**Hand-over after the visit to the training-lab integrator**

The customer equips robotics classrooms in vocational colleges. He wants a training workstation on which learners program feeding, gripping, stacking, drawing and pressing: a six-axis 3 kg arm with conveyor, parts magazine, pallets and press on a wheeled cabinet. Each college has its own course, so he will rearrange the exercises on site. He supplies the guarding.

- **Volume:** 60 stations a year.
- **Place:** a dry classroom. It may stand on 2.0 x 1.4 m of floor and weigh 300 kg at most, because of the lifts. Work surface 700 to 900 mm high.
- **Arm:** 3 kg at the flange, tools included, with the centre of mass up to 100 mm beyond it. Reach to the wrist centre at least 500 mm. His colleges own tools for ISO 9409-1-31.5-4-M5.
- **Workpieces:** the course blocks are fixed at 55 x 30 x 22 mm. The magazine must hold at least six. The press needs 100 N or more.
- **Supply:** one 230 V, 16 A socket, 1.7 kW at most. The rooms have no compressed air.
- **Safety:** a stop button must halt every motion without dropping a held part, and releasing it must start nothing (ISO 13850).
- **Cabinet:** learners should see the equipment inside but not get at it without a key.
- **Cost:** EUR 24,000 works cost per station.

We build teaching equipment in small batches. There is no budget for hard tooling that needs thousands of parts to pay back. Our deburring machine takes nothing longer than 300 mm; anything longer is finished by hand, and those hours are scarce.

# The design

**Putting the work within reach**

I start with the arm's place, because it decides the table. At an end of a long table, an arm of this class leaves half the surface unused. Near the middle it has work on three sides. I put it 200 mm behind the centre line, which leaves the front edge to the learner, the conveyor and the operator panel.

The links are 270 mm from shoulder to elbow and 302 mm from elbow to wrist, with a 70 mm offset. Stretched out, that is 270 + √(302² + 70²) = 580 mm to the wrist centre.

The table is 1,800 x 1,200 mm and 780 mm high. A 10 mm steel top would weigh 170 kg, more than half the limit, and every new exercise would need drilling. I use fifteen aluminium planks, 80 x 20 mm, with slots every 40 mm. The integrator can then move a module with a hex key. Under them is a bolted frame of 40 x 40 mm slotted profile, sawn and drilled. A welded frame would need straightening and painting, and would offer no slots for panels and hinges.

The arm stands on a 12 mm steel plate, held by eight M6 screws in two rows 240 mm apart, each row over a cross member. The shoulder's peak of 167 N m, tipping across those rows, pulls about 167 / 0.24 / 4 = 174 N on a screw. Tipping along them is worse: 167 x 0.1 / (4 x 0.1² + 4 x 0.02²) = 400 N on an outer one, or 20 MPa in an M6.

**Six drives for three kilograms**

By my allowance a finished arm with its controller would take most of the EUR 24,000. I buy controller, motors and reducers, and make the links. Strain-wave reducers give high ratios in short housings, with the output bearing built in.

I size the joints for the arm held level, with 3 kg centred 100 mm beyond the flange. The flange is 72 mm from the wrist centre. Link masses are estimates.

- Shoulder: the load gives 29.4 N x 0.752 m = 22 N m. The links add (6 x 0.135 + 2.7 x 0.30 + 2 x 0.47 + 1 x 0.61) x 9.81 = 31 N m. That is 53 N m against 67 rated.
- Elbow: about 14 N m from the load and 8 from the links, against 31.
- Forearm roll: about 5.4 N m with the wrist bent square, against 12. The motor sets that limit.
- Wrist bend: the same 5.4 N m, against 6 at an assumed 75% efficiency. This is the tightest axis.
- Flange: the gripper sits 34 mm off centre, so even 3 kg there gives 1 N m, against 5.4.
- Waist: gravity gives no torque, but it tilts the bearing. I choose a wide-bearing unit good for 258 N m, above the shoulder's 167 N m peak.

The main axes run at 250°/s. Through 120:1 that is 5,000 rpm, and the motors are good for 6,000.

At the elbow I first try the motor in line with its reducer. Reducer, adapter and motor take 45 + 8 + 98 = 151 mm. Starting 31 mm from the arm's middle, they would end 182 mm out, and the side cover ends at 108. So the motor goes into the lower arm and drives through a 1:1 toothed belt. The wrist bend has the same layout. Both motors sit on slotted plates that tension the belts.

Nine lines must pass the waist through ±165°. They lie in a trough round the reducer and fold over in a loop that rolls as the arm turns. Seven do the same round the forearm's roll axis, where a 28 mm hub holds the forearm off its reducer to make room. Lines hung outside the whole arm would catch on the modules; only three tubes and a lead, from the forearm to the tools, swing free in a bow.

**Castings without dies**

The seven structural pieces are hollow or deeply dished, with bosses and machined seats. Die casting would suit them, but at an allowance of EUR 30,000 a die, seven dies over 60 stations come to EUR 3,500 each. Milling from solid wastes most of the metal. I choose sand-cast A356 with walls of about 5 mm, mostly 1.5° of draft, and about 2 mm of stock on machined faces. The six covers are printed in nylon, which needs no tool at all. Motor adapters and the roll hub are turned; the tool flange and wrist trunnion are turned in C45 steel.

Five castings fit the deburring machine. The lower arm and its side plate are 376 mm long and have to be brushed by hand, as do all sheet parts and profiles over 300 mm. Splitting the lower arm would save some of those hours, but add a joint where stiffness matters. What 60 stations take is still to be counted and agreed with the workshop.

**The exercises**

Most module parts are laser-cut aluminium plate, drilled and tapped afterwards. Seven stands share one leg and one foot, so only their tops differ.

The magazine shaft is 160 mm high and holds seven 22 mm blocks. A twin-rod cylinder pushes the lowest one onto the belt. Acetal guides narrow the lane to 31 mm, which centres a 30 mm block for the gripper. The stepper's 1 N m on an 18 mm roller radius gives 56 N of belt pull. The tail roller slides ±6 mm to tension the belt.

The press has two 14 mm pistons at 0.5 MPa, which give 154 N. A small air slide carries the nest under the ram, and I don't want the blow in its guide. The nest therefore rides on two acetal rails, 1 mm above the slide's carriage, which only draws it along.

**Power, air and the stop**

Controller (1.2 kW), compressor (0.3 kW) and 24 V supply (0.12 kW) stand in the cabinet. Sheet-steel doors with acrylic windows close it: one of each pair has a cam lock, the other a bolt inside.

Either stop button opens a two-channel safety relay. That cuts the servo drives and the belt, the arm's brakes close, and pusher, ram and slide are vented. The grippers have bistable valves and keep hold. The relay closes only on its own reset, and then the start button must still be pressed.

**Building and servicing it**

On the four in-line drives, motor, adapter and wave generator are joined on the bench. The arm then grows from base to flange, with a dowel at each reducer to set the angle, and the harness is threaded with the covers off. The frame is slid together, fitted out, planked and panelled before the arm and modules are bolted down. For service, the arm's connector plate draws out 120 mm with its leads on, and each rear panel comes off with six screws from outside; in front of one hangs the teach pendant, whose holder comes off first.

**Checking against the brief**

- Floor space: met, 1,805 x 1,212 mm over screw heads, end caps and hinges, against 2,000 x 1,400.
- Mass: about 260 kg by estimate against 300; to be weighed.
- Surface height: met for the table, 780 mm against 700 to 900. The stands' tops lie at 780 + 140 + 10 = 930 mm; if the customer counts them too, their legs must be 30 mm shorter.
- Payload: met for holding on every axis, on estimated link masses; fast moves are to be tested. Lifting at the wrist bend has only a tenth in hand, so its torque must be measured, and motor 5 must be stronger if it falls short.
- Reach: met, 580 mm against 500.
- Tool flange: met in its ISO pattern; screw heads in the recess leave 4 mm of depth for a tool's spigot, so the colleges must be asked for theirs and the recess deepened for a longer one, and the tool needs a hole for the flange's 5 mm dowel, which must be pressed into my tool plate instead, so that tools without such a hole fit too.
- Blocks and magazine: met, seven blocks of the course size against six.
- Press: met, 154 N at 0.5 MPa against 100.
- Drawing: missed, as there is a plate for it but no pen. It needs a sprung pen in a 30 mm wide holder, which the gripper can take.
- Supply: met, rated 1.7 kW at 230 V, of which 1.2 + 0.3 + 0.12 = 1.62 kW is used and the rest covers the 24 V supply's losses, with its own compressor; whether that keeps up with the vacuum ejector is to be tested.
- Stop and restart: provided for in the circuit, except that gripper jaws already moving finish their stroke; to be tested, since the vented ram may sink under its own weight. To halt the jaws, both grippers need spring-centred, venting valves whose coils the safety relay cuts, and piloted check valves on the gripper itself, so that no air from the long tubes pushes the jaws on; creep and holding time must be tested. A ram that sinks needs a rod lock.
- Cabinet: met for the view, with windows; missed for the key, since a hex key takes off the rear panels, where the mains comes in, and the doors, whose hinges are screwed on from outside. The panels' twelve screws and the hinges' 32 must be security screws, whose key the teacher keeps.
- Rearranging on site: met by the slots for the six plain stands. Magazine, conveyor and press also need spare length in their leads and tubes.
- Cost: not costed; a priced parts list with all hours must be set against the EUR 24,000 before release. Sand castings, printed covers, shared legs and stock profile serve it.

Some points stay open. With a vertical tool the press nest would need √(530² + 166² + 198²) = 590 mm, so the tool must lean; at 20° it needs 564. The shape plate's farthest block pocket lies 630 mm from the waist axis, where the suction cup reaches but the gripper doesn't, unless the stand is moved nearer. Stretched backwards, the flange passes the table's rear edge by about 250 mm. Within the floor allowed, a guard there gets 1,400 − 1,212 = 188 mm at most, so the controller needs safety-rated limits that keep arm and tool inside it. There is no ready socket for the guard's gate switch, only a blanked 22 mm hole in a rear panel. A two-channel socket must go there, wired so that an open gate stops the arm and every module. The front sill spans 1,560 mm between castors, and its sag has to be measured against the doors' gaps of 2 to 3 mm. The web that holds the wrist body to its reducer is only 4.5 mm thick, so its screws need a controlled torque.

**Not yet safe at the gate, the rear, the doors and the jaws**

The model that follows has none of these changes yet. All hold up its release, except those, like the ram's rod lock, that a test or an answer proves needless.

design.py (build123d, millimetres) builds the pieces and their assembly, and ends with product, the parts list, where each made piece names the folder of its shop programs. Its other words: bodies: what moves as one, the first standing still; joins: how the copies of a body hold; joints: a tree, each at 0 in the pose drawn; couples: gears, screws, belts and cables; cables: drawn only; order: each copy with the way it comes from, and how far; show: about six seconds of the product at work; yearly: how many are made in a year; spec: the ratings, loads, sizes and flows of such a product; drives: what moves each axis; tools: tool points with their payload. Part 1 of 7:

FILE: design.py
"""Robot teaching station: a six-axis 3 kg arm with conveyor, magazine, pallets and press on a wheeled cabinet."""

import math
from bisect import bisect
from collections import defaultdict, namedtuple
from contextlib import contextmanager
from functools import cache
from itertools import accumulate

from build123d import *


# ---------------------------------------------------------------- shop standards
DRAFT = 1.5  # degrees on the faces of sand castings
BLEND = 5  # where cast bodies meet
STOCK = 2  # on cast faces that are machined
LEAD_IN = 0.5  # chamfer on seats and pilots
PLAY, TIGHT = 0.04, 0.008  # across a pilot, and on a bearing's rings (k5, N7)
DRIVE_FIT, SLIDE_FIT = 0.008, 0.02  # k6 on the input shaft; play on the ring of a floating bearing
FLOAT = 0.5  # how far that ring can slide
DOWEL_SLOT = 3  # of two dowels the second enters a slot, which is so much longer than wide and points at the first
PITCH = {3: 0.5, 4: 0.7, 5: 0.8, 6: 1, 8: 1.25, 10: 1.5, 12: 1, 16: 1.5, 22: 1.5, 40: 1.5}  # from M12 the fine threads of sensors and bushes
TAP_DRILL = {3: 2.5, 4: 3.3, 5: 4.2, 6: 5, 8: 6.8, 10: 8.5, 12: 11}
CLEAR = {3: 3.4, 4: 4.5, 5: 5.5, 6: 6.6, 8: 9, 10: 11}
CAP_HEAD = {3: 5.5, 4: 7, 5: 8.5, 6: 10, 8: 13, 10: 16}  # ISO 4762
BUTTON_HEAD = {3: (5.7, 1.65), 4: (7.6, 2.2), 5: (9.5, 2.75), 6: (10.5, 3.3), 8: (14, 4.4)}  # ISO 7380
NUT = {3: (5.5, 2.4), 4: (7, 3.2), 6: (10, 5.2)}  # ISO 4032
BEARING = {"608": (8, 22, 7), "688": (8, 16, 5), "6805": (25, 37, 7), "6810": (50, 65, 7), "6817": (85, 110, 13)}
THIN_BEARINGS = {"6810": 52, "6817": 270}  # grams
Slot = namedtuple("Slot", "mouth lip half shoulder depth screw nut_l nut_t")
SLOT8 = Slot(8.2, 3.5, 10, 7, 12, 6, 16, 5)  # slot 8 with M6 hammer nuts
SLOT6 = Slot(6.2, 1.8, 5.4, 4, 6, 4, 9, 3)  # slot 6 with M4 hammer nuts

# ---------------------------------------------------------------- table and cabinet
TOP_W, TOP_L, TOP_Z = 1200, 1800, 780
PLANK_W, PLANK_T, SLOT_PITCH = 80, 20, 40
PLANK_PORT_Z, TRIM_T = 15, 3
ARM_HOLE, PANEL_HOLE, CABLE_HOLE = (-400, -510), (320, 510), (56, 100)  # for cables, each in the middle of a plank
BAR, SMALL_BAR = 40, 20
CAB_W, CAB_L = 1110, 1680
FRONT, NEAR = TOP_W / 2, -TOP_L / 2
REAR, FAR = FRONT - CAB_W, NEAR + CAB_L
MID_X, MID_Y = (FRONT + REAR) / 2, (NEAR + FAR) / 2
CASTOR_H, CASTOR_PLATE, CASTOR_PLATE_T, CASTOR_HOLES = 85, 120, 15, 58
SILL_Z, HEAD_Z = CASTOR_H + CASTOR_PLATE_T + BAR / 2, TOP_Z - PLANK_T - BAR / 2  # the rails' centre lines
POST_L, POST_Z = HEAD_Z - SILL_Z - BAR, (HEAD_Z + SILL_Z) / 2
CROSS_L, BAY_L = CAB_W - 2 * BAR, (CAB_L - 4 * BAR) / 2
END_Y, SIDE_X = (NEAR + BAR / 2, FAR - BAR / 2), (FRONT - BAR / 2, REAR + BAR / 2)
BAY_Y = (MID_Y - BAR - BAY_L / 2, MID_Y + BAR + BAY_L / 2)
MID_POST_Y = (MID_Y - BAR / 2, MID_Y + BAR / 2)
CROSS_Y = (-250, -10, 280)  # cross members under the top, two of them under the arm
PLANK_SCREW_SINK, REAR_BRACKETS_Y = 13, (-830, -250, 280, 710)
SHEET, BEND_R, FLOOR_T = 1.5, 1.5, 2
PANEL_DEPTH, PANEL_SET_BACK, PANEL_SCREWS = 32, 2, 400  # flanges and their screws
PANEL_EARS, EAR_SCREWS = 30, (-240, 0, 240)  # the rear panels lap over the posts and are screwed on from outside
FOLD_PLAY = 1  # across a folded tray and the opening that takes it
DOOR_W, DOOR_H, DOOR_DEPTH, DOOR_GAP, DOOR_OPENS = 376, 576, 18, 2.5, 120
WINDOW, WINDOW_LAP, WINDOW_T = (194, 380), 16, 3
HINGE_Z, HINGE_H, HINGE_T, HINGE_HOLES, HINGE_AXIS = 184, 48, 5, 28, 6
LOCK_IN, LOCK_SIZE, LOCK_CUT, LOCK_AXIS_Z, LOCK_SCREWS = 58, (26, 92), (20, 64), 20, 76
BOLT_IN, BOLT_Z, BOLT_D, BOLT_THROW = 30, 21, 5, 10  # sliding bolt inside each plain door
STRIP_W = 10
PARTITION_X, PARTITION_W, PARTITION_DEPTH, ELECTRIC_Z, RAIL_L = 190, 660, 30, 110, 600  # it carries the switchgear, facing the far doors
CONTROLLER, CONTROLLER_FEET = (440, 450, 310), (380, 476)
COMPRESSOR_FEET, INLET_AT, SWITCH_AT, EARTH_AT = (150, 300), (-230, -120), (-230, -20), (-290, -60)
PENDANT_Y, PENDANT, HOLDER, HOLDER_SCREWS, HOLDER_PAD = -720, (250, 190, 50), (160, 260, 3), 100, 2  # under the rear overhang
VENT, VENT_PITCH, VENT_ROWS = (6, 70), 20, (-200, 190)  # in the rear panels

# ---------------------------------------------------------------- the arm
ARM_X, ARM_Y = -200, -130
MOUNT, MOUNT_X, MOUNT_T = (300, 270), -30, 12
SHOULDER_Z, LOWER_ARM, ELBOW_OFFSET, FOREARM, WRIST = 290, 270, 70, 302, 72
POSE = (-19, 25, -21, 0, 86, -19)
RANGE = ((-165, 165), (-110, 110), (-110, 70), (-160, 160), (-120, 120), (-400, 400))
SPEED = (250, 250, 250, 320, 320, 420)
RATIO = (120, 120, 100, 50, 50, 50)

# Strain-wave units, measured back from the output face
Gear = namedtuple("Gear", "hub body flange spigot front back length race cup bolts output pin rated peak grams belted", defaults=(False,))
Bolts = namedtuple("Bolts", "size circle count start")
Pin = namedtuple("Pin", "d length seat")  # the dowel that clocks a link: it is pressed so deep into the link, and slides into the output ring
GEAR25 = Gear(63, 85, 107, 86, 26, 36, 52, 16, 62, Bolts(5, 96, 8, 22.5), Bolts(8, 42, 8, 22.5), Pin(4, 10, 6), 67, 167, 1400)
WAIST25 = GEAR25._replace(hub=80, body=86, front=8, output=Bolts(8, 56, 8, 22.5), grams=1900)  # its wide crossed-roller bearing takes a tilt of 258 N m
GEAR17 = Gear(48, 62, 79, 63, 22, 30, 45, 13, 41, Bolts(4, 71, 6, 0), Bolts(5, 27, 6, 0), Pin(4, 10, 5), 31, 70, 620)
BELTED17 = GEAR17._replace(belted=True)
GEAR14 = Gear(31, 50, 68, 53, 4, 18, 41, 11, 35, Bolts(3, 60, 8, 22.5), Bolts(3, 14, 6, 0), Pin(3, 8, 3), 5.4, 18, 430)
FLAT14 = Gear(36, 50, 66, 48, 12, 18, 26, 10, 35, Bolts(3, 58, 6, 0), Bolts(4, 22, 4, 45), Pin(3, 8, 3.5), 7, 18, 310, True)
OUTPUT_STEP, PILOT_DEPTH, PIN_END_ROOM = 3, 2, 0.5

# Servo motors with brake and absolute encoder, and their adapters
Servo = namedtuple("Servo", "frame corner stator brake encoder tail pilot shaft shaft_l end_screw bolts rated peak grams")
SERVO400 = Servo(60, 80, 56, 36, 20, 56, 50, 14, 30, 5, Bolts(4, 70, 4, 45), 1.27, 3.8, 1500)
SERVO200 = SERVO400._replace(stator=42, rated=0.64, peak=1.9, grams=1100)
SERVO50 = Servo(40, 52, 38, 24, 16, 33, 30, 8, 25, 3, Bolts(3, 46, 4, 45), 0.16, 0.48, 480)
SERVO100 = SERVO50._replace(stator=52, rated=0.32, peak=0.95, grams=620)
SERVO_FLANGE, SERVO_PILOT, SOCKET_H, SHAFT_FLAT, END_THREAD, WAVE_WEB = 5, 2.5, 6.5, 0.5, 10, 3
Adapter = namedtuple("Adapter", "d spigot bore bolts")
ADAPTER_L, ADAPTER_M, ADAPTER_S = Adapter(85, 66, 30, Bolts(4, 75, 4, 0)), Adapter(62, 42, 20, Bolts(3, 54, 4, 0)), Adapter(52.5, 38, 20, Bolts(3, 46.5, 4, 0))
ADAPTER_T, ADAPTER_SPIGOT, CORD, GROOVE_W, GROOVE_DEPTH = 8, 4.5, 1.5, 2, 1.2
Pulley = namedtuple("Pulley", "teeth track belt boss hub screw")  # HTD 3M
PULLEY3, PULLEY5, TOOTH_PITCH, PULLEY_WEB, PULLEY_FLANGE = Pulley(30, 11, 9, 3, (24, 10), 4), Pulley(20, 7, 6, 1, (18, 8), 3), 3, 2, 1
SEAL, RETAINER_T = (12, 19, 3), 1.5  # on the input shaft of axis 3

# Base
FOOT, FOOT_T, FOOT_SEAT, FOOT_HOLES, FOOT_DOWELS = 180, 16, 14, 150, ((72, 55), (72, -55))  # four M10 on a 150 square
BASE_R, BASE_H = 81, 166
WALL = 5  # of all castings
BOX_X, BOX_W, BOX_H, BOX_WINDOW = -168, 124, 138, (92, 100)
RATING_PLATE, RATING_AT, BOX_TAPER = (70, 62, 0.5), (-124, 82), 1.1
GEAR1_Z = 178
PLATE_T, PLATE_Z, PLATE_SIZE, PLATE_SCREWS = 3, 67, (112, 124), (102, 110)  # connector plate
PLUGS = {"Motor socket": (20, 23, 40), "Signal socket": (16, -28, 22), "User socket": (-20, -3, 16), "Brake button": (-20, -32, 16)}  # across, up, bush
BUTTON_GUARD, GUARD_FLOOR = (26, 22, 16), 1  # outside, inside and height of the cup in which the brake button lies sunk
AIR_PORTS = [(across, up) for up in (38, 20) for across in (-16, -34)]
UNION, UNION_PITCH, UNION_OUT, UNION_IN, TUBE = 8, 0.75, 13, 14, 4  # bulkhead unions M8 x 0.75, with a collet for 4 mm tube at each end
BOARD, BOARD_T, BOARD_R, BOARD_HOLES, BOARD_SCREW_HOLE, BOARD_Z, SPACER_L = (84, 44), 1.6, 2, (76, 36), 3.2, -25, 40
BOARD_PLUGS = {"Controller": (16, 3), "Brake button": (-20, 3), "Motors 2 to 6": (18, 14), "Motor 1": (-6, 14), "Brakes": (-24, 14)}  # the first two face the plate
CELL_AT, CELL_FIXINGS, CELL_FIXING_D = (26, -11), ((-2.75, 6), (-49.25, -6)), 2.64  # Keystone 2460 holder for an AA cell
TROUGH_Z, TROUGH_IN, TROUGH_T, TROUGH_FILLET = 116, 54, 8, 4  # the trough round reducer 1, whose floor carries the arm
TROUGH_MOUTH, MOUTH_Y, MOUTH_R = 56, -3, 14  # the looms' way from the box up into it
SERVICE_LOOP, SERVICE_R, SERVICE_PITCH = (-82, -31, 28), 20, 6.5  # each line hangs in a U in the box, so the connector plate draws out 120 with its leads on
RIB_ANGLES, RIB_H = range(-126, 127, 42), 36  # under that floor
STOP_X, WAIST_STOP, LUG, LUG_SCREWS = -104, (24, 14, 10), (81, 108, 26), 13  # end stop of axis 1: buffer (d, height, screw) and lug (from, to, width)
BUFFER, BUFFER_X, BUFFER_Z = (16, 14), 79, 197  # end stops of axis 2
MARK_D, MARK_DEPTH = 3, 0.5  # dimples that face each other across each joint at its zero
# Turret
SKIRT_R, SWING_Z, SWING_TOP, SWING_PILOT = 90, 168, 186, 130
TURRET_BOLTS, TURRET_BOLT_Z = (102, 126), 194
DRUM_R, JOINT_HALF, GEAR2_Y = 62, 57, -78
NECK = ((66, 200), (57, 240), (59, SHOULDER_Z))  # half depth at each height
SWING_LOOM, LOOM_SLOT, LOOM_RECESS = 58, (30, 60), 10  # the looms' way up into the turret
LOOP_R, LOOP_ROOM, LOOP_TIE_AT, LOOP_FOLD = 65, 154, 270, 375  # their rolling loop round reducer 1: where it is tied, and where it folds with the axis at zero
ROLL_R, ROLL_TIE_AT, ROLL_FOLD = 40.2, 140, 240  # the same round reducer 4
Tie = namedtuple("Tie", "w h up off")  # the room inside its band; the band's middle above and beside its eye
LOOP_TIE, ROLL_TIE, FORE_TIE, ARM_TIE = Tie(17, 15, 11.5, 0), Tie(16.2, 9.4, 17.5, 4.3), Tie(16.2, 9.4, 8.5, -4.3), Tie(10, 17, 22, 0)
WRIST_TIE, ARM_TIE_AT, TIE_REACH, TIE_T = Tie(12, 6, 21.3, 0), (24, 116), 8, 1.5
# Lower arm
PRONG_IN, PRONG_OUT, COVER_OUT, COVER_T = 59, 88, 108, 2.5
PRONG_R, PRONG_WAIST, PRONG_TOP_R = 62, 55, 44
COVER_SCREWS = [(s * x, z) for x, z in ((44, 48), (35, 222)) for s in (1, -1)]
BARREL, BARREL_R, BARREL_Z, BARREL_END, BARREL_SCREWS, BARREL_DOWELS = (78, 84), 20, 118, 47, (50, 56), 58
BARREL_WAY = (70, 34)  # for the leads of motor 3
GEAR3_Y, MOTOR3_Y, MOTOR3_Z, BELT3_Y = -31, -66, 118.5, -87
MOTOR3_PLATE, MOTOR3_SLOTS, BELT_TAKE_UP = (68, 112, 5), (40, 94), 2.5  # the motors slide this far each way
ELBOW_STOP, ELBOW_STOP_AT, ELBOW_STOP_BOSS = (32, 20, 8), (16.5, -42, LOWER_ARM - 64), 26  # one buffer stops axis 3 both ways
# Elbow housing
ELBOW_R, ELBOW_HALF, ELBOW_REAR, ELBOW_FRONT, ELBOW_LOW, ELBOW_TOP = 47, 56, -68, 122, 13, 136
TUBE_R, TUBE_END = 54.5, 150
GEAR4_X, HUB4_X, ROLL_HUB_D = 125, 153, 60  # a hub between reducer 4 and the forearm leaves the looms room to roll
HOOD_AT, HOOD_SLOPE, HOOD_SCREWS, HOOD_WINDOW = (10, 0, 91), 30, (84, 92), (112, 78)
HOOD_LIP = 1.5  # the rim ends so thick where the hood would run out to a feather edge
ELBOW_LOOM, ELBOW_WINDOW, FOREARM_LOOM, ROLL_SLOT = 50, (56, 18), 38, (44, 16)
# Forearm: place along it, half height, half width, fullness
FOREARM_ROWS = ((149, 54, 54, 2), (155, 54, 55, 2.1), (166, 54, 59, 3), (180, 54, 64, 4.5), (225, 51, 65, 5.5), (FOREARM, 43, 65, 6), (FOREARM + 43, 43, 65, 6))
FOREARM_START, CHEEK_IN, CHEEK_OUT, FORK_ROOT, FOREARM_COVER_OUT = 151, 36, 54, 225, 69
FOREARM_COVER = (166, 39, 2.5)  # rear edge, nose radius, flare in degrees
CHEEK_POCKET_X, CHEEK_POCKET, CABLE_LINER = FOREARM - 55, (32, 50, 13), (20, 22, 22)  # the liner keeps the trunnion from chafing the leads
FOREARM_SCREWS = [(x, s * z) for x, z in ((228, 35), (274, 32)) for s in (1, -1)]
GEAR5_Y, MOTOR5_X, MOTOR5_Y, BELT5_Y = -31, 194, -40, -57.5
MOTOR5_PLATE, MOTOR5_SLOTS = (42, 66, 3), (16, 56)
PAD_Z, USER_PLUG, AIR_PLUGS = 55, (188, 0), [(208, 13 * (k - 1.5)) for k in range(4)]
ACCESS_D, TRUNNION_Y, TRUNNION_SEAT, TRUNNION_FLANGE, TRUNNION_BOLTS = 40, 46, 38, 54, Bolts(3, 46, 4, 45)
# Wrist
WRIST_HALF, WRIST_H, WRIST_REAR, WRIST_TAIL, WRIST_PAD, GEAR6_X = 32, 60, -30, -71, 34, 61
TAIL_SCREWS = ((25, 22), (-25, -22))
FLANGE_D, FLANGE_RECESS, FLANGE_BOLTS = 40, 20, Bolts(5, 31.5, 4, 45)  # ISO 9409-1-31.5-4-M5
# Tools
Grip = namedtuple("Grip", "w t body guide tang gap stroke screw pitch")
GRIPPER, NEST = Grip(50, 32, 64, 8, (10, 12, 26), 24, 5, 5, 32), Grip(38, 24, 42, 7, (6, 10, 18), 21, 3, 4, 22)
PINION_D = 4
TOOL_PLATE, TOOL_T, GRIPPER_X = (-52, 54, 44), 8, -34
CUP_BRACKET, CUP_Z, CUP_L = (64, 8), 46, 52
FINGER_L, FINGER_TOP, FINGER_TIP, PAD = 82, (16, 7, 30), (22, 12), (18, 46, 3)

# ---------------------------------------------------------------- modules on the table
PLATE, LEG_W, LEG_H, FOOT_L, LEG_SCREWS = 10, 90, 140, 34, 50
STAND_Z = TOP_Z + LEG_H + PLATE
Stand = namedtuple("Stand", "w l legs")
PALLET, SHAPES, BLOCKS, DRAWING, PRESS = Stand(150, 180, 164), Stand(190, 210, 198), Stand(130, 150, 140), Stand(200, 290, 266), Stand(160, 270, 260)
PALLETS_AT = ((-230, -630), (-250, 209), (170, -125))
SHAPES_AT, BLOCKS_AT, DRAWING_AT, PRESS_AT = (0, -661), (230, -352), (-30, 252), (330, 140)
POCKET, POCKET_DEPTH, POCKET_PITCH, PUCK_H = 36, 3, (70, 50), 14
PEG_AT, POINTER_AT, SEAT_D = (-51, -22), (66, 74), 48
BLOCK, BLOCK_R, BLOCK_PITCH = (30, 55, 22), 3, (52, 58)  # an open finger fits between the rows
BELT_X, CONVEYOR_Y, CONVEYOR_L, CONVEYOR_IN = 355, -414, 600, 70
ROLLER_D, ROLLER_Z, ROLLER_IN, BELT_W, BELT_T = 36, 108, 26, 54, 1.5
SIDE_T, SIDE_W, SIDE_REACH, SIDE_H, BEAM_H, BEAM_SCREWS = 8, 52, 96, 125, 24, (61, 81)
TAKE_UP, TAKE_UP_SLOT, BELT_STRETCH = 6, 6, 0.004  # the tail slides this far each way in a slot so wide, and the belt runs so much longer than it is made
JACK, JACK_SCREWS, JACK_SCREW_L = (20, 22, 10), 10, 30  # a block on each side of the beam, whose set screw pushes the tail out
ROLLER_CROWN, CROWN_FLAT = 0.3, 30  # the head roller falls away toward its ends, which keeps the belt in the middle
BEAM_TOP = ROLLER_Z + ROLLER_D / 2
GUIDE, GUIDE_END, GUIDE_STARTS, STOP_SIZE = (15, 9), -150, (-678, -552), (20, 20)
FUNNEL, GUIDE_LEAD_IN = (82, 60), (12, 30)  # straight and tapered lengths over which the guides centre a block at the stop
STEPPER, STEPPER_L, STEPPER_HOLES, STEPPER_PILOT, STEPPER_X = 57, 76, 47.14, 38.1, 277  # NEMA 23
SHORT_W, SHORT_SCREWS, DECK_LEG_W, DECK_SCREWS = 58, 30, 70, 54
MAGAZINE_X, MAGAZINE_Y, MAGAZINE_H, MAGAZINE_T, DECK_Z, DECK = 288, -595, 160, 6, 129, (125, 311, 90)
MAGAZINE_IN, DECK_LEGS_X = (BLOCK[0] + 2, BLOCK[1] + 3), (163, 237)
TONGUE, TONGUE_Y = (20, 48), 4  # bridges the gap from the deck to the conveyor's beam
Twin = namedtuple("Twin", "w t length bore stroke holes")
PUSHER, RAM = Twin(42, 17, 114, 12, 70, (20, 80)), Twin(54, 20, 90, 14, 40, (24, 54))  # twin-rod cylinders
PUSHER_X, END_PLATE = 250, 10
COUPLING_L, COUPLING_D, COUPLING_SCREWS = 25, 20, 16  # a set screw on the flat of each shaft
COLUMN_X, COLUMN_Y, COLUMN_L, HEAD, HEAD_PLATE_Z = 62, 20, 255, (148, 72), 209
SENSOR_Z, STAND_OFF, NEST_Y, NEST_STROKE, SLIDE = 112, 40, -70, 90, (44, 196, 20)
NEST_PLATE, SEAT, ANVIL = (66, 76, 8), (72, 14, 6), (150, 10)  # the seat takes the punch's force round the jaws and down to two rails beside the slide
NEST_FLOAT, SHOULDER = 1, (5, 10, 4)  # the nest rides on those rails this far above its carriage, which draws it by four shoulder screws (d, length, thread)
PANEL, PANEL_BOX, PANEL_LID, PANEL_LEAN, PANEL_AT = (340, 260), 62, 16, 30, (513, 700)
SCREEN, SCREEN_CUT, SCREEN_SCREWS, SCREEN_AT = (204, 150), (184, 130), (194, 110), (-42, -28)  # 7 inch
BUTTONS, BUTTON_BUSH, GLAND_BUSH, BUSH_PLAY = [(122, 78 - 52 * k) for k in range(4)], 22, 16, 0.3  # 22 mm controls, IEC 60947-5
LAMPS, TOGGLES, SMALL_BUSH = *([(22 * k - 88, y) for k in range(8)] for y in (104, 72)), 6
PANEL_ARM, PANEL_ARM_Y, PANEL_SCREWS_AT = (270, 570), 50, (90, 200)
PANEL_FOOT_L, PANEL_FOOT_ROWS, KEY_SLOT = 160, (65, 145), (28, 9)  # the bracket's foot runs back under the panel, with two rows of screws
DUCT, DUCT_L, DUCTS_AT = 40, 420, ((60, 430, 0), (220, 665, 90))
REGULATOR_AT, VALVES_AT = (-380, 545), (-60, 600)

X, Y, Z = Vector(1, 0, 0), Vector(0, 1, 0), Vector(0, 0, 1)


# ================================================================ features
# A machined feature starts at a point of the finished face and runs into the piece.
# kind: "drill" through, "blind", "tap" blind, "thread" through, "ream", "spot" (flat-bottomed), "sink",
# "mill" (round recess), "seat" (bored, with a lead-in), "spigot" and "shoulder" (a ring cut round a pilot), "face", "pocket" and "slot" (w x h).
# core: the diameter that is open already, a pocket's corner radius, or a thread's fine pitch.
Cut = namedtuple("Cut", "kind at into d depth core across", defaults=(0, None))
OBLONG = ("face", "pocket", "slot")


def frame(at, z, x=None):
    z = Vector(z)
    return Plane(Vector(at), x_dir=x or (Y if abs(z.X) > 0.9 else X), z_dir=z).location


def point(place, at):
    return (place * Pos(Vector(at))).position


def way(place, direction):
    return point(place, direction) - place.position


def grid(w, h, x=0, y=0):
    return [(x + a * w / 2, y + b * h / 2) for a in (-1, 1) for b in (-1, 1)]


def polar(r, angle):
    return r * math.cos(math.radians(angle)), r * math.sin(math.radians(angle))


def ring(bolts):
    return [polar(bolts.circle / 2, bolts.start + 360 * k / bolts.count) for k in range(bolts.count)]


def cuts(kind, place, spots, d, depth, core=0, z=0):
    """One feature at each spot of a face whose outward normal is the z of place."""
    return [Cut(kind, point(place, (*s, z)), way(place, -Z), d, depth, core, way(place, X)) for s in spots]


def pitch_of(cut):
    return cut.core or PITCH[cut.d]


def drilled_depth(cut):
    return cut.depth + 2.5 * pitch_of(cut) if cut.kind == "tap" else cut.depth + 0.6 * (cut.kind == "ream")


def tool(cut):
    """The room that a feature takes out."""
    kind, depth, r = cut.kind, cut.depth, 0 if cut.kind in OBLONG else cut.d / 2
    with BuildPart() as room:
        if not r:
            with BuildSketch():
                if kind == "slot":
                    SlotOverall(max(cut.d), min(cut.d), rotation=90 * (cut.d[0] < cut.d[1]))
                else:
                    RectangleRounded(*cut.d, cut.core) if cut.core else Rectangle(*cut.d)
            extrude(amount=depth)
        else:
            core = TAP_DRILL[cut.d] / 2 if kind == "tap" else r - 0.1 * (kind == "ream")
            end, inner = drilled_depth(cut), cut.core / 2
            if kind == "sink":
                outline = [(0, 0), (r, 0), (0, r)]
            elif kind == "seat":
                outline = [(0, 0), (r + LEAD_IN, 0), (r, LEAD_IN), (r, depth), (0, depth)]
            elif kind == "spigot":
                outline = [(inner - LEAD_IN, 0), (r, 0), (r, depth), (inner, depth), (inner, LEAD_IN)]
            elif kind == "shoulder":
                outline = [(inner, 0), (r, 0), (r, depth), (inner, depth)]
            elif kind in ("tap", "ream"):
                outline = [(0, 0), (r, 0), (r, depth), (core, depth), (core, end), (0, end + 0.6 * core)]
            else:
                outline = [(0, 0), (r, 0), (r, depth), (0, depth + 0.6 * r * (kind == "blind"))]
            with BuildSketch(Plane.XZ):
                Polygon(*outline, align=None)
            revolve(axis=Axis.Z)
    return frame(cut.at, cut.into, cut.across) * room.part


def machine(features):
    """Takes the features out of the part that is being built."""
    add([tool(cut) for cut in features], mode=Mode.SUBTRACT)


def threads(features):
    return [{"male": False, "d": c.d, "pitch": pitch_of(c), "from": c.at, "to": c.at + c.into * c.depth} for c in features if c.kind in ("tap", "thread")]


def rod(d, start, end, d_end=None):
    """A cylinder or cone from point to point."""
    start, end = Vector(start), Vector(end)
    plane, length = Plane(frame(start, end - start)), (end - start).length
    return Solid.make_cone(d / 2, d_end / 2, length, plane) if d_end is not None else Solid.make_cylinder(d / 2, length, plane)


def boss(d, start, end):
    """A cast boss, d across at its end and wider toward its root."""
    return rod(d + 2 * (Vector(end) - Vector(start)).length * math.tan(math.radians(DRAFT)), start, end, d)


def block(xs, ys, zs):
    return Solid.make_box(*(abs(b - a) for a, b in (xs, ys, zs)), Plane((min(xs), min(ys), min(zs))))


def half(size, centre=0):
    return centre - size / 2, centre + size / 2


def side(y):
    """The plane of a side view (x, z) at y."""
    return Plane.XZ.offset(-y)


def stepped(steps, z=0, inside=False, edge=LEAD_IN):
    """A turned outline (r, z) from steps (diameter, length), with its proud corners chamfered."""
    outline, sign = [], 1 if inside else -1
    for k, (d, length) in enumerate(steps):
        proud = [not 0 <= j < len(steps) or sign * (steps[j][0] - d) > 2 * edge for j in (k - 1, k + 1)]
        r = d / 2
        outline += [(r + sign * edge, z), (r, z + edge)] if proud[0] else [(r, z)]
        z += length
        outline += [(r, z - edge), (r + sign * edge, z)] if proud[1] else [(r, z)]
    return outline


def turned(outside, inside=None, features=()):
    with BuildPart() as piece:
        with BuildSketch(Plane.XZ):
            Polygon(*outside, *(inside or [(0, outside[0][1]), (0, outside[-1][1])])[::-1], align=None)
        revolve(axis=Axis.Z)
        if features:
            machine(features)
    return piece.part


def plate(outline, t, features=()):
    with BuildPart() as piece:
        extrude(outline, amount=t, dir=Z)
        if features:
            machine(features)
    return piece.part


def blank(w, h, r=2, x=0, y=0, holes=(), slots=(), windows=()):
    """A flat outline with round holes (x, y, d), slots (x, y, length, width, angle) and windows (x, y, w, h, r)."""
    with BuildSketch() as flat:
        with Locations((x, y)):
            RectangleRounded(w, h, r) if r else Rectangle(w, h)
        for *at, d in holes:
            with Locations(tuple(at)):
                Circle(d / 2, mode=Mode.SUBTRACT)
        for *at, length, width, angle in slots:
            with Locations(tuple(at)):
                SlotOverall(length, width, rotation=angle, mode=Mode.SUBTRACT)
        for *at, wide, high, radius in windows:
            with Locations(tuple(at)):
                RectangleRounded(wide, high, radius, mode=Mode.SUBTRACT)
    return flat.sketch


# A folded tray lies on z = 0 with its flanges up; rim holes are (quarter turn from +x, along, height, d). With ears, its two ends run on flat.
Tray = namedtuple("Tray", "w h depth t holes windows rim ears", defaults=((), (), (), 0))


def flanges(tray):
    return (1, 3) if tray.ears else range(4)


def tray_floor(tray):
    inset = BEND_R + tray.t
    return blank(tray.w + 2 * (tray.ears or -inset), tray.h - 2 * inset, 0, holes=tray.holes, windows=tray.windows)


def folded(tray):
    inset = BEND_R + tray.t
    with BuildPart() as piece:
        extrude(tray_floor(tray), amount=tray.t)
        for turn in flanges(tray):
            out, length = (tray.w / 2, tray.h) if turn % 2 == 0 else (tray.h / 2, tray.w)
            place = Rot(0, 0, 90 * turn)
            extrude(place * Plane.XZ.location * Pos(out - inset, inset) * flange_section(tray.t, 90, tray.depth - inset), amount=length / 2 - inset, both=True)
            for along, height, d in (hole[1:] for hole in tray.rim if hole[0] == turn):
                add(place * rod(d, (out - tray.t, along, height), (out, along, height)), mode=Mode.SUBTRACT)
    return piece.part


def flange_section(t, angle, leg, r=BEND_R):
    """A bend about the origin, from below it toward +x, and the leg that follows."""
    with BuildSketch() as section:
        with BuildLine():
            inner, outer = CenterArc((0, 0), r, -90, angle), CenterArc((0, 0), r + t, -90, angle)
            run = Vector(polar(leg, angle))
            Polyline(inner @ 1, inner @ 1 + run, outer @ 1 + run, outer @ 1)
            Line(inner @ 0, outer @ 0)
        make_face()
    return section.sketch


def slot_outline(slot, top):
    """A T-slot that opens upward at y = top."""
    floor = slot.half - (slot.depth - slot.shoulder)
    right = [(slot.mouth / 2, top), (slot.mouth / 2, top - slot.lip), (slot.half, top - slot.lip), (slot.half, top - slot.shoulder), (floor, top - slot.depth)]
    return right[::-1] + [(-x, y) for x, y in right]


def cross_section(x, high, wide, n):
    """A superellipse across x whose halves lean in from the parting by the draft."""
    edges, lean = [], min(math.tan(math.radians(DRAFT)) * wide, 0.6 * high)
    for sign in (1, -1):
        turns = [k * math.pi / 400 for k in range(401)]
        rise = [abs(math.sin(t)) ** (2 / n) if 0 < k < 400 else 0 for k, t in enumerate(turns)]
        fine = [Vector(x, sign * wide * r, (high - lean * r) * math.copysign(abs(math.cos(t)) ** (2 / n), math.cos(t))) for t, r in zip(turns, rise)]
        run = [0, *accumulate((b - a).length for a, b in zip(fine, fine[1:]))]
        spots = [(bisect(run, s := run[-1] * k / 12) - 1, s) for k in range(1, 12)]
        points = [fine[0], *(fine[i] + (fine[i + 1] - fine[i]) * ((s - run[i]) / (run[i + 1] - run[i])) for i, s in spots), fine[-1]]
        tangents = [Vector(0, t * sign * wide, -lean).normalized() * (run[-1] / 12) for t in (1, -1)]
        edges.append(Edge.make_spline(points, tangents, parameters=list(range(13)), scale=False))
    return Wire(edges)


def flowing(rows, nose, count=30):
    """A smooth solid along x through rows (x, half height, half width, fullness), closed by a barrel of radius nose."""
    x, high, wide, n = rows[-1]
    rows = [*rows[:-2], *((x - nose * (1 - math.sqrt(1 - f * f)), high * f, wide * (1 - 1.3 * (1 - f) ** 4), n) for f in (1, 0.99, 0.97, 0.93, 0.87, 0.8, 0.7, 0.6, 0.5, 0.4, 0.3, 0.2))]
    steps = [math.hypot(b[0] - a[0], max(abs(b[1] - a[1]), abs(b[2] - a[2]))) for a, b in zip(rows, rows[1:])]
    rates = [[(v - u) / h for u, v in zip(a, b)] for a, b, h in zip(rows, rows[1:], steps)]
    slopes = [rates[0], *([2 * p * q / (p + q) if p * q > 0 else 0 for p, q in zip(a, b)] for a, b in zip(rates, rates[1:])), rates[-1]]
    sections = []
    for i in range(count):
        s, k = i * sum(steps) / (count - 1), 0
        while k < len(steps) - 1 and s > steps[k]:
            s, k = s - steps[k], k + 1
        t, h = s / steps[k], steps[k]
        sections.append(cross_section(*((1 + 2 * t) * (1 - t) ** 2 * a + t * (1 - t) ** 2 * h * p + t * t * (3 - 2 * t) * b + t * t * (t - 1) * h * q for a, b, p, q in zip(rows[k], rows[k + 1], slopes[k], slopes[k + 1]))))
    return Solid.make_loft(sections)


def pillow(outline, half_width, r, draft=DRAFT):
    """A side view drawn out to both sides of y = 0, with draft and rounded edges."""
    with BuildPart() as body:
        extrude(Plane.XZ * outline, amount=half_width, taper=draft)
        fillet(body.faces().sort_by(Axis.Y)[0].edges(), r)
        mirror(about=Plane.XZ)
    return body.part


def crown(d, at, out):
    """Stock on a round face that lies along the pull: a low roof, which gives it draft on both sides of y = 0."""
    rise = d / 2 * math.tan(math.radians(DRAFT)) + 0.2
    with BuildPart() as stock:
        with BuildSketch(Plane.XZ):
            Polygon((-d / 2, 0), (d / 2, 0), (d / 2, 0.2), (0, rise), (-d / 2, 0.2), align=None)
        extrude(amount=d / 2, both=True)
        add(rod(d, (0, 0, 0), (0, 0, rise)), mode=Mode.INTERSECT)
    return frame(at, out, Y) * stock.part


def cast(body, room, features):
    with BuildPart() as piece:
        add(body)
        add(room, mode=Mode.SUBTRACT)
        for cut in features:
            machine([cut])
    return piece.part


def covered(skin, room, place, spots, height, size=3, floor=4, wall=2.5):
    """A cover on the face at place: the skin hollowed, with a counterbored pillar at each screw."""
    pillars = [rod(CAP_HEAD[size] + 2 * wall, point(place, (*s, 0)), point(place, (*s, height))) for s in spots]
    with BuildPart() as cover:
        add(skin)
        add(room.cut(*pillars), mode=Mode.SUBTRACT)
        machine(cuts("drill", place, spots, CLEAR[size], floor, z=floor) + cuts("spot", place, spots, CAP_HEAD[size] + 1.5, height - floor, z=height))
    return cover.part


ORIGIN, FLAT = [(0, 0)], Location()


def top(z):
    return Pos(0, 0, z)


def under(z=0):
    return frame((0, 0, z), -Z)


# ================================================================ the arm's castings
# Rooms, seats
# Each drive's place in the link that carries its case: the output face, with z pointing out of it.
DRIVE1 = top(GEAR1_Z)
DRIVE2 = frame((0, GEAR2_Y, SHOULDER_Z), -Y)
DRIVE3 = frame((0, GEAR3_Y, LOWER_ARM), Y)
DRIVE4 = frame((GEAR4_X, 0, ELBOW_OFFSET), X)
DRIVE5 = frame((FOREARM, GEAR5_Y, 0), Y)
DRIVE6 = frame((GEAR6_X, 0, 0), X)
TURNED_OVER = Rot(180, 0, 0)


def case_seat(gear, drive, length, core):
    """The bore and the tapped circle that take a reducer's case."""
    return cuts("seat", drive, ORIGIN, gear.spigot + PLAY, length, core, -gear.back) + cuts("thread", drive, ring(gear.bolts), gear.bolts.size, length, z=-gear.back)


def pin_spot(gear, s=1):
    return [(0, s * (gear.hub / 2 - gear.pin.d - 0.5))]


def pin_hole(gear, drive):
    return cuts("ream", drive * TURNED_OVER, pin_spot(gear, -1), gear.pin.d, gear.pin.seat)


def dowel_holes(face, spots, d, depth):
    """A reamed hole for the first of two dowels, and a slot for the second."""
    size = (d + DOWEL_SLOT, d + SLIDE_FIT) if spots[0][1] == spots[1][1] else (d + SLIDE_FIT, d + DOWEL_SLOT)
    return cuts("ream", face, spots[:1], d, depth) + cuts("slot", face, spots[1:], size, depth)


def output_seat(gear, drive, web):
    """The pilot, the dowel's hole and the screws' holes by which a link sits on a reducer's output."""
    face = drive * TURNED_OVER
    return cuts("seat", face, ORIGIN, gear.hub + PLAY, PILOT_DEPTH, z=PILOT_DEPTH) + cuts("drill", face, ring(gear.output), CLEAR[gear.output.size], web) + pin_hole(gear, drive)


def bearing_seat(bearing, place, spots, core=0):
    _, d, width = BEARING[bearing]
    return cuts("seat", place, spots, d - TIGHT, width, core)


def spigot(bearing, place, around):
    """A hollow pivot for a bearing that begins at place. The reducer opposite locates the link, so this ring slides."""
    bore, _, width = BEARING[bearing]
    gap = PRONG_IN - JOINT_HALF
    return (cuts("mill", place, ORIGIN, bore + 24, STOCK + 1, bore - 16, width + STOCK + 1) + cuts("spigot", place, ORIGIN, around, width + FLOAT, bore - SLIDE_FIT, width)
            + cuts("shoulder", place, ORIGIN, around, gap - FLOAT, bore + 6, -FLOAT))


def zero_mark(at, out):
    return cuts("blind", frame(at, out), ORIGIN, MARK_D, MARK_DEPTH + 0.5, z=0.5)


def round_mark(r, angle, z):
    return zero_mark((*polar(r, angle), z), polar(1, angle))


DECK_TOP = GEAR1_Z - WAIST25.back
BASE_REAR = frame((BOX_X, 0, PLATE_Z), -X, -Y)
DECK_TIE = Rot(0, 0, LOOP_TIE_AT) * frame((LOOP_R, -TIE_REACH, TROUGH_Z), Z, Y)
BOX_SIDE = Pos(0, -BOX_W / 2 - 2, -STOCK) * Rot(-BOX_TAPER, 0, 0) * frame((RATING_AT[0], 0, RATING_AT[1] + STOCK), -Y)
BOX_SCREW = [(0, RATING_PLATE[1] / 2 + 8)]
BASE_CUTS = (
    cuts("face", under(), [((BOX_X + FOOT / 2) / 2, 0)], (FOOT / 2 - BOX_X + 16, FOOT + 10), STOCK + 1, z=STOCK + 1)
    + cuts("drill", under(), grid(FOOT_HOLES, FOOT_HOLES), CLEAR[10], FOOT_T + STOCK)
    + dowel_holes(under(), FOOT_DOWELS, 6, 8)
    + cuts("face", top(BASE_H + STOCK + 1), [(-20, 0)], (2 * BASE_R + 50, 2 * BASE_R + 10), STOCK + 1)
    + cuts("mill", top(DECK_TOP + STOCK + 1), ORIGIN, 2 * TROUGH_IN + 4, STOCK + 1, 80)
    + cuts("seat", top(DECK_TOP), ORIGIN, WAIST25.spigot + PLAY, DECK_TOP - TROUGH_Z + TROUGH_T + 1, 80)
    + cuts("tap", top(DECK_TOP), ring(WAIST25.bolts), WAIST25.bolts.size, 14)
    + cuts("spot", top(FOOT_T + STOCK + 4), grid(FOOT_HOLES, FOOT_HOLES), 19, FOOT_T - FOOT_SEAT + STOCK + 4)
    + cuts("tap", top(BASE_H), [(STOP_X, 0)], WAIST_STOP[2], 18)
    + cuts("face", BASE_REAR, ORIGIN, (BOX_W + 10, BOX_H + 14), 7, z=7)
    + cuts("pocket", BASE_REAR, ORIGIN, BOX_WINDOW, 10, 10)
    + cuts("thread", BASE_REAR, grid(*PLATE_SCREWS), 4, 10))
BASE_HOLES = cuts("thread", DECK_TIE, ORIGIN, 4, TROUGH_T) + cuts("thread", BOX_SIDE, BOX_SCREW, 4, WALL + 1) + round_mark(BASE_R + 0.2, 135, BASE_H - 5)


@cache
def base_body():
    with BuildPart() as body:
        with BuildSketch(Plane.XY.offset(-STOCK)):
            with Locations(((BOX_X - 45) / 2 - 2.5, 0)):
                RectangleRounded(-BOX_X - 40, BOX_W + 4, 6)
        extrude(amount=BOX_H + STOCK, taper=BOX_TAPER)
        fillet(body.faces().sort_by(Axis.Z)[-1].edges(), 3)
        with BuildSketch(Plane.XY.offset(-STOCK)):
            RectangleRounded(FOOT, FOOT, 14)
        extrude(amount=FOOT_T + 2 * STOCK, taper=DRAFT)
        add(rod(2 * BASE_R + 6.5, (0, 0, 0), (0, 0, BASE_H + STOCK), 2 * BASE_R))
        fillet(body.edges(Select.NEW), BLEND)
        with BuildSketch(Plane.XY.offset(BOX_H - 1)):
            with Locations((STOP_X + 12, 0)):
                SlotOverall(52, 28)
        extrude(amount=BASE_H + STOCK - BOX_H + 1, taper=DRAFT)
    return body.part


@cache
def base_room():
    with BuildPart() as room:
        with BuildSketch(Plane.XY.offset(-STOCK)):
            with Locations(((BOX_X + 8 - 40) / 2, 0)):
                RectangleRounded(-BOX_X - 48, BOX_W + 4 - 2 * WALL, 3)
        extrude(amount=BOX_H + STOCK - WALL - 2, taper=0.9)
        add(rod(2 * (BASE_R - WALL) + 6.5, (0, 0, -STOCK), (0, 0, BASE_H + STOCK), LOOP_ROOM - 2))
        add(base_trough(), mode=Mode.SUBTRACT)
    return room.part


def base_trough():
    """The collar that carries reducer 1, and the floor round it on which the looms roll: a closed ring, filleted and ribbed to the wall."""
    bore, low, wall, blend = WAIST25.spigot / 2 - STOCK, TROUGH_Z - TROUGH_T, LOOP_ROOM / 2 + 0.5, TROUGH_FILLET + 1
    with BuildPart() as trough:
        with BuildSketch(Plane.XZ) as section:
            Polygon((bore, low), (wall, low), (wall, low - blend), (BASE_R, low - blend), (BASE_R, TROUGH_Z + blend), (wall, TROUGH_Z + blend), (wall, TROUGH_Z),
                    (TROUGH_IN, TROUGH_Z), (TROUGH_IN, DECK_TOP + STOCK), (bore, DECK_TOP + STOCK), align=None)
            fillet([v for v in section.vertices() if v.X > bore + 1 and low - 1 < v.Y < TROUGH_Z + 1], TROUGH_FILLET)
        revolve(axis=Axis.Z)
        with BuildSketch([Plane.XZ.rotated((0, 0, angle)) for angle in RIB_ANGLES]):
            Polygon((bore + 4, low), (BASE_R, low - RIB_H), (BASE_R, low), align=None)
        extrude(amount=WALL / 2, both=True)
        with BuildSketch():
            with Locations((-TROUGH_IN - blend - TROUGH_MOUTH / 2, MOUTH_Y)):
                RectangleRounded(TROUGH_MOUTH, TROUGH_MOUTH, MOUTH_R)
        extrude(amount=BASE_H, mode=Mode.SUBTRACT)
    return trough.part


@cache
def make_base():
    return cast(base_body(), base_room(), BASE_CUTS + BASE_HOLES)


def rating_plate_outline():
    return blank(*RATING_PLATE[:2])


@cache
def make_rating_plate():
    return plate(rating_plate_outline(), RATING_PLATE[2])


SWING_RECESS = GEAR1_Z - PILOT_DEPTH - SWING_Z
SWING_WEB = SWING_TOP + PILOT_DEPTH - GEAR1_Z
SWING_OUTSIDE = stepped([(2 * SKIRT_R, SWING_TOP - SWING_Z), (SWING_PILOT - PLAY, PILOT_DEPTH)], SWING_Z)
SWING_INSIDE = stepped([(LOOP_ROOM, SWING_RECESS), (WAIST25.hub + PLAY, PILOT_DEPTH), (25, SWING_WEB)], SWING_Z, True)
SWING_TIE = Rot(0, 0, LOOP_TIE_AT) * frame((LOOP_R, -TIE_REACH, SWING_Z + SWING_RECESS), -Z, Y)
LUG_SEAT, LUG_H = frame((LUG[0], 0, SWING_TOP - 5), X), SWING_TOP - SWING_Z - 0.5
LUG_SPOTS = [(s * LUG_SCREWS / 2, 0) for s in (1, -1)]
SWING_CUTS = (cuts("drill", top(GEAR1_Z + SWING_WEB), ring(WAIST25.output), CLEAR[8], SWING_WEB)
              + cuts("pocket", top(GEAR1_Z + SWING_WEB), [(-SWING_LOOM, 0)], LOOM_SLOT, SWING_WEB + PILOT_DEPTH + 0.5, 14)
              + cuts("pocket", top(SWING_TOP), [(LUG[0] + 10, 0)], (20, LUG[2] + 0.1), SWING_TOP - SWING_Z + 0.5, 3.2)
              + cuts("thread", top(SWING_TOP), grid(*TURRET_BOLTS), 6, SWING_TOP - SWING_Z)
              + cuts("tap", LUG_SEAT, LUG_SPOTS, 6, 15) + cuts("tap", SWING_TIE, ORIGIN, 4, 6.5) + pin_hole(WAIST25, DRIVE1)
              + round_mark(SKIRT_R, 135, SWING_Z + 5))
LUG_PLACE, LUG_L = Pos(LUG[0], 0, SWING_Z), LUG[1] - LUG[0]
LUG_CUTS = cuts("drill", LUG_PLACE.inverse() * LUG_SEAT, LUG_SPOTS, CLEAR[6], LUG_L, z=LUG_L)


def stop_lug_outline():
    return blank(LUG_L, LUG[2], 3.5, LUG_L / 2)


@cache
def make_stop_lug():
    return plate(stop_lug_outline(), LUG_H, LUG_CUTS)


@cache
def make_swing_plate():
    return turned(SWING_OUTSIDE, SWING_INSIDE, SWING_CUTS)


SEAT2_Y, SEAT2_L = GEAR2_Y + GEAR25.back, 11
TURRET_CUTS = (
    cuts("face", under(SWING_TOP), ORIGIN, (2 * SKIRT_R + 6, 2 * SKIRT_R + 6), 8, z=8)
    + cuts("seat", under(SWING_TOP), ORIGIN, SWING_PILOT, PILOT_DEPTH + 0.5, 80)
    + cuts("pocket", under(SWING_TOP), [(-SWING_LOOM, 0)], LOOM_SLOT, LOOM_RECESS, 14)
    + cuts("drill", under(SWING_TOP), grid(*TURRET_BOLTS), CLEAR[6], TURRET_BOLT_Z - SWING_TOP)
    + cuts("thread", under(SWING_TOP), [(BUFFER_X, 0), (-BUFFER_X, 0)], 5, BUFFER_Z - SWING_TOP)
    + cuts("mill", frame((0, -JOINT_HALF, SHOULDER_Z), -Y), ORIGIN, 2 * DRUM_R + 6, STOCK + 1, 100, STOCK + 1)
    + cuts("mill", frame((0, -JOINT_HALF, SHOULDER_Z), -Y), ORIGIN, GEAR25.flange + 2, JOINT_HALF + SEAT2_Y, 80)
    + case_seat(GEAR25, DRIVE2, SEAT2_L + 1, 80)
    + spigot("6817", frame((0, PRONG_IN, SHOULDER_Z), Y), 2 * DRUM_R + 8)
    + cuts("spot", top(TURRET_BOLT_Z + 16), grid(*TURRET_BOLTS), 12, 16)
    + cuts("spot", top(BUFFER_Z + 8), [(BUFFER_X, 0), (-BUFFER_X, 0)], BUFFER[0] + 1, 8))
TURRET_HOLES = zero_mark((-DRUM_R + 0.3, JOINT_HALF - 5, SHOULDER_Z), -X)


def neck_outline(inset, low):
    (x0, z0), (x1, z1), (x2, z2) = NECK
    with BuildSketch() as outline:
        with BuildLine():
            for s in (1, -1):
                ThreePointArc((s * (x0 - inset), z0), (s * (x1 - inset), z1), (s * (x2 - inset), z2))
            Line((x2 - inset, z2), (inset - x2, z2))
            Polyline((x0 - inset, z0), (x0 - inset, low), (inset - x0, low), (inset - x0, z0))
        make_face()
    return outline.sketch


@cache
def turret_body():
    low, end = SWING_TOP - STOCK, PRONG_IN + BEARING["6817"][2] + STOCK
    with BuildPart() as body:
        extrude(Plane.XZ * neck_outline(0, SWING_TOP + 4), amount=JOINT_HALF - 2, taper=DRAFT)
        fillet([e for e in body.faces().sort_by(Axis.Y)[0].edges() if e.length > 60 and abs(e.center().X) > 40], 16)
        add(boss(2 * DRUM_R - 1, (0, 0, SHOULDER_Z), (0, -JOINT_HALF - STOCK, SHOULDER_Z)))
        mirror(about=Plane.XZ)
        add(boss(BEARING["6817"][0] + 10, (0, JOINT_HALF, SHOULDER_Z), (0, end, SHOULDER_Z)))
        with BuildSketch(Plane.YZ) as skirt:
            Polygon((0, low), (SKIRT_R, low), (SKIRT_R, SWING_TOP + 11), (50, SWING_TOP + 24), (0, SWING_TOP + 24), align=None)
            fillet(skirt.vertices().group_by(Axis.X)[-1].sort_by(Axis.Y)[-1], 5)
        revolve(axis=Axis.Z)
        fillet(body.edges(Select.NEW), BLEND)
        add(crown(2 * SKIRT_R, (0, 0, low), -Z))
    return body.part

@cache
def turret_room():
    on_axis = lambda d, y0, y1: rod(d, (0, y0, SHOULDER_Z), (0, y1, SHOULDER_Z))
    with BuildPart() as room:
        extrude(Plane.XZ * neck_outline(WALL + 1, SWING_TOP - 8), amount=JOINT_HALF - 2 - WALL, both=True)
        with BuildSketch(Plane.XY.offset(SWING_TOP - 8)):
            RectangleRounded(124, 2 * (JOINT_HALF - 2.5 - WALL), 42)
        extrude(amount=SHOULDER_Z - SWING_TOP, mode=Mode.INTERSECT)
        add(on_axis(2 * DRUM_R - 2, -JOINT_HALF, SEAT2_Y + SEAT2_L), mode=Mode.SUBTRACT)
        add(on_axis(2 * (DRUM_R - WALL), SEAT2_Y + SEAT2_L, JOINT_HALF - 7))
        add([on_axis(82, SEAT2_Y - STOCK, SEAT2_Y + SEAT2_L), on_axis(GEAR25.flange - 2, -JOINT_HALF - STOCK, SEAT2_Y - STOCK), on_axis(75, JOINT_HALF - 7, PRONG_IN + BEARING["6817"][2] + STOCK)])
    return room.part


@cache
def make_turret():
    return cast(turret_body(), turret_room(), TURRET_CUTS + TURRET_HOLES)


def prong_outline(inset=0):
    """The lower arm from the side: a round shoulder, a slight waist and a taper to the elbow."""
    lean = math.degrees(math.asin((PRONG_WAIST - PRONG_TOP_R) / LOWER_ARM))
    low, high = polar(PRONG_WAIST - inset, lean), polar(PRONG_TOP_R - inset, lean)
    with BuildSketch() as outline:
        Polygon(low, (high[0], LOWER_ARM + high[1]), (-high[0], LOWER_ARM + high[1]), (-low[0], low[1]), align=None)
        with Locations(Pos(0, LOWER_ARM) * Rot(0, 0, -90)):
            Circle(PRONG_TOP_R - inset)
        with Locations(Rot(0, 0, 90)):
            Circle(PRONG_R - inset)
        fillet([v for v in outline.vertices() if 10 < v.Y < PRONG_R], 120 + inset)
    return outline.sketch


def prong(web, shoulder, elbow, shoulder_r):
    """A side of the lower arm on -y, open toward its cover; the three floors are measured from the arm's middle."""
    rim = PRONG_OUT + STOCK
    with BuildPart() as hollow:
        extrude(side(-rim) * prong_outline(WALL + 0.5), amount=web - rim, taper=DRAFT)
        add([boss(2 * shoulder_r, (0, -web, 0), (0, -shoulder, 0)), boss(2 * PRONG_WAIST, (0, -web, LOWER_ARM), (0, -elbow, LOWER_ARM))], mode=Mode.SUBTRACT)
        for x, z in COVER_SCREWS:
            with BuildSketch(side(-web)):
                with Locations((x + math.copysign(6, x), z)):
                    SlotOverall(24, 12)
            extrude(amount=rim - web, taper=DRAFT, mode=Mode.SUBTRACT)
    with BuildPart() as body:
        extrude(side(-PRONG_IN) * prong_outline(), amount=rim - PRONG_IN, taper=DRAFT)
        add(hollow.part, mode=Mode.SUBTRACT)
    return body.part


def root_edges(body, y):
    """Where the barrel stands on a side's inner face."""
    return body.faces().filter_by(Plane.XZ).filter_by_position(Axis.Y, *half(1, y)).sort_by(SortBy.AREA)[-1].inner_wires()[0].edges()


def rim_cuts(face):
    return (cuts("face", face, [(0, (LOWER_ARM + PRONG_TOP_R - PRONG_R) / 2)], (2 * PRONG_R + 6, LOWER_ARM + PRONG_TOP_R + PRONG_R + 6), STOCK + 1, z=STOCK + 1)
            + cuts("tap", face, COVER_SCREWS, 3, 9))


DRIVE_SIDE, CABLE_SIDE = frame((0, -PRONG_OUT, 0), -Y), frame((0, PRONG_OUT, 0), Y, -X)
HUB2 = frame((0, GEAR2_Y, 0), -Y)
MOTOR3_SEAT = frame((0, MOTOR3_Y, MOTOR3_Z), -Y)
BARREL_FACE = frame((0, BARREL_END, BARREL_Z), Y)
ELBOW_STOP_FACE = frame(ELBOW_STOP_AT, Y)
BARREL_PINS = [(s * BARREL_DOWELS / 2, 0) for s in (1, -1)]
LOWER_ARM_CUTS = (
    rim_cuts(DRIVE_SIDE)
    + cuts("pocket", MOTOR3_SEAT, ORIGIN, (MOTOR3_PLATE[0] + 4, MOTOR3_PLATE[1] + 2 * BELT_TAKE_UP + 1), 18, 7, 18)
    + cuts("thread", MOTOR3_SEAT, grid(*MOTOR3_SLOTS), 4, -MOTOR3_Y - PRONG_IN)
    + cuts("face", BARREL_FACE, ORIGIN, (BARREL[0] + 6, BARREL[1] + 6), STOCK + 1, z=STOCK + 1)
    + cuts("thread", BARREL_FACE, grid(*BARREL_SCREWS), 5, 11) + cuts("ream", BARREL_FACE, BARREL_PINS, 5, 6)
    + cuts("mill", frame((0, -PRONG_IN, 0), Y), ORIGIN, GEAR25.body + 4, -GEAR2_Y - PILOT_DEPTH - PRONG_IN)
    + output_seat(GEAR25, HUB2, PRONG_OUT + GEAR2_Y)
    + cuts("mill", frame((0, -PRONG_IN, LOWER_ARM), Y), ORIGIN, GEAR17.flange + 1, GEAR17.back - GEAR3_Y - PRONG_IN, 56)
    + case_seat(GEAR17, DRIVE3, 13, 56)
    + cuts("spot", ELBOW_STOP_FACE, ORIGIN, ELBOW_STOP[0], STOCK + 1, z=STOCK + 1) + cuts("tap", ELBOW_STOP_FACE, ORIGIN, ELBOW_STOP[2], 17))


@cache
def lower_arm_body():
    rim = PRONG_OUT + STOCK
    with BuildPart() as body:
        add(prong(-MOTOR3_Y + 1.5, 82, 73, 64))
        add(boss(GEAR25.hub + 1, (0, -80, 0), (0, -rim, 0)))
        with BuildSketch(side(-PRONG_IN)):
            with Locations((0, BARREL_Z)):
                RectangleRounded(BARREL[0] + 2, BARREL[1] + 2, BARREL_R + 1)
        extrude(amount=-(PRONG_IN + BARREL_END + STOCK), taper=1.1)
        fillet(root_edges(body, -PRONG_IN), BLEND)
        add(boss(ELBOW_STOP_BOSS, point(ELBOW_STOP_FACE, (0, 0, -PRONG_IN - ELBOW_STOP_AT[1])), point(ELBOW_STOP_FACE, (0, 0, STOCK))))
        add(rod(57, (0, -PRONG_IN, LOWER_ARM), (0, -73, LOWER_ARM), 58), mode=Mode.SUBTRACT)
    return body.part


def hub_recess():
    return rod(82, (0, -PRONG_IN, 0), (0, GEAR2_Y + PILOT_DEPTH + STOCK, 0), 80)


def barrel_way(start, end, flare):
    with BuildPart() as room:
        with BuildSketch(side(start)):
            with Locations((0, BARREL_Z)):
                SlotOverall(*BARREL_WAY, rotation=90)
        extrude(amount=start - end, taper=-flare)
    return room.part


@cache
def lower_arm_room():
    with BuildPart() as room:
        with BuildSketch(side(MOTOR3_Y - 1.5)):
            with Locations((0, BARREL_Z)):
                RectangleRounded(BARREL[0] - 2 * WALL, BARREL[1] - 2 * WALL, BARREL_R - WALL)
        extrude(amount=MOTOR3_Y - 1.5 - (BARREL_END - 11))
        add(barrel_way(BARREL_END - 11, BARREL_END + STOCK, 0))
    return room.part


@cache
def make_lower_arm():
    return cast(lower_arm_body(), [lower_arm_room(), hub_recess()], LOWER_ARM_CUTS)


SIDE_WEB = PRONG_IN + WALL
SIDE_TIE = frame((ARM_TIE_AT[0], SIDE_WEB, ARM_TIE_AT[1]), Y, Z)
SIDE_PLATE_CUTS = (
    rim_cuts(CABLE_SIDE)
    + cuts("spot", frame((0, SIDE_WEB + 2, BARREL_Z), Y), grid(*BARREL_SCREWS), 11, 4) + cuts("tap", SIDE_TIE, ORIGIN, 4, 8)
    + cuts("face", BARREL_FACE * TURNED_OVER, ORIGIN, (BARREL[0] + 10, BARREL[1] + 10), STOCK + 1, z=STOCK + 1)
    + cuts("drill", BARREL_FACE * TURNED_OVER, grid(*BARREL_SCREWS), CLEAR[5], SIDE_WEB - BARREL_END)
    + dowel_holes(BARREL_FACE * TURNED_OVER, BARREL_PINS, 5, 7)
    + bearing_seat("6817", side(PRONG_IN).location, ORIGIN, 100) + bearing_seat("6810", side(PRONG_IN).location, [(0, LOWER_ARM)], 56))
SIDE_PLATE_HOLES = [c for r, z in ((PRONG_R, 0), (PRONG_TOP_R, LOWER_ARM)) for c in zero_mark((-r, PRONG_IN + 4, z), -X)]


@cache
def side_plate_body():
    with BuildPart() as body:
        add(Rot(0, 0, 180) * prong(SIDE_WEB, 76, 70, 64))
        with BuildSketch(side(PRONG_IN)):
            with Locations((0, BARREL_Z)):
                RectangleRounded(BARREL[0] + 3, BARREL[1] + 3, BARREL_R + 2)
        extrude(amount=PRONG_IN - BARREL_END + STOCK, taper=4)
        fillet(root_edges(body, PRONG_IN), BLEND)
    return body.part


@cache
def side_plate_room():
    """Three openings that widen away from the parting."""
    bores = [rod(d, (0, PRONG_IN, z), (0, y, z), d + 1.2) for d, z, y in ((103, 0, 76), (59, LOWER_ARM, 70))]
    return bores + [barrel_way(PRONG_IN, y, 2) for y in (SIDE_WEB, BARREL_END - STOCK)]


@cache
def make_side_plate():
    return cast(side_plate_body(), side_plate_room(), SIDE_PLATE_CUTS + SIDE_PLATE_HOLES)


@cache
def make_arm_cover():
    def dome(inset):
        with BuildPart() as body:
            extrude(prong_outline(0.8 + inset), amount=COVER_OUT - PRONG_OUT - inset, taper=5)
            fillet(body.faces().sort_by(Axis.Z)[-1].edges(), 13 - inset)
        return body.part

    return covered(dome(0), dome(COVER_T), FLAT, COVER_SCREWS, COVER_OUT - PRONG_OUT)


HOOD_FACE = Pos(*HOOD_AT) * Rot(0, -HOOD_SLOPE, 0)
HUB3 = frame((0, GEAR3_Y, 0), Y)
BULKHEAD_X, BULKHEAD_T, HUB3_WEB = GEAR4_X - GEAR17.back, 11, 8
ROLL_TIE_PLACE = DRIVE4 * Rot(0, 0, ROLL_TIE_AT) * frame((ROLL_R + ROLL_TIE.off, -TIE_REACH, -GEAR17.back), Z, Y)
ELBOW_DRIVE_SIDE = frame((0, -JOINT_HALF, 0), -Y)
TUBE_SCREW = frame((TUBE_END - 16, 0, ELBOW_OFFSET + TUBE_R), Z)  # it blanks a fixing hole for the user's equipment
BULKHEAD_SEAT, *BULKHEAD_THREADS = case_seat(GEAR17, DRIVE4, BULKHEAD_T + 1, 56)
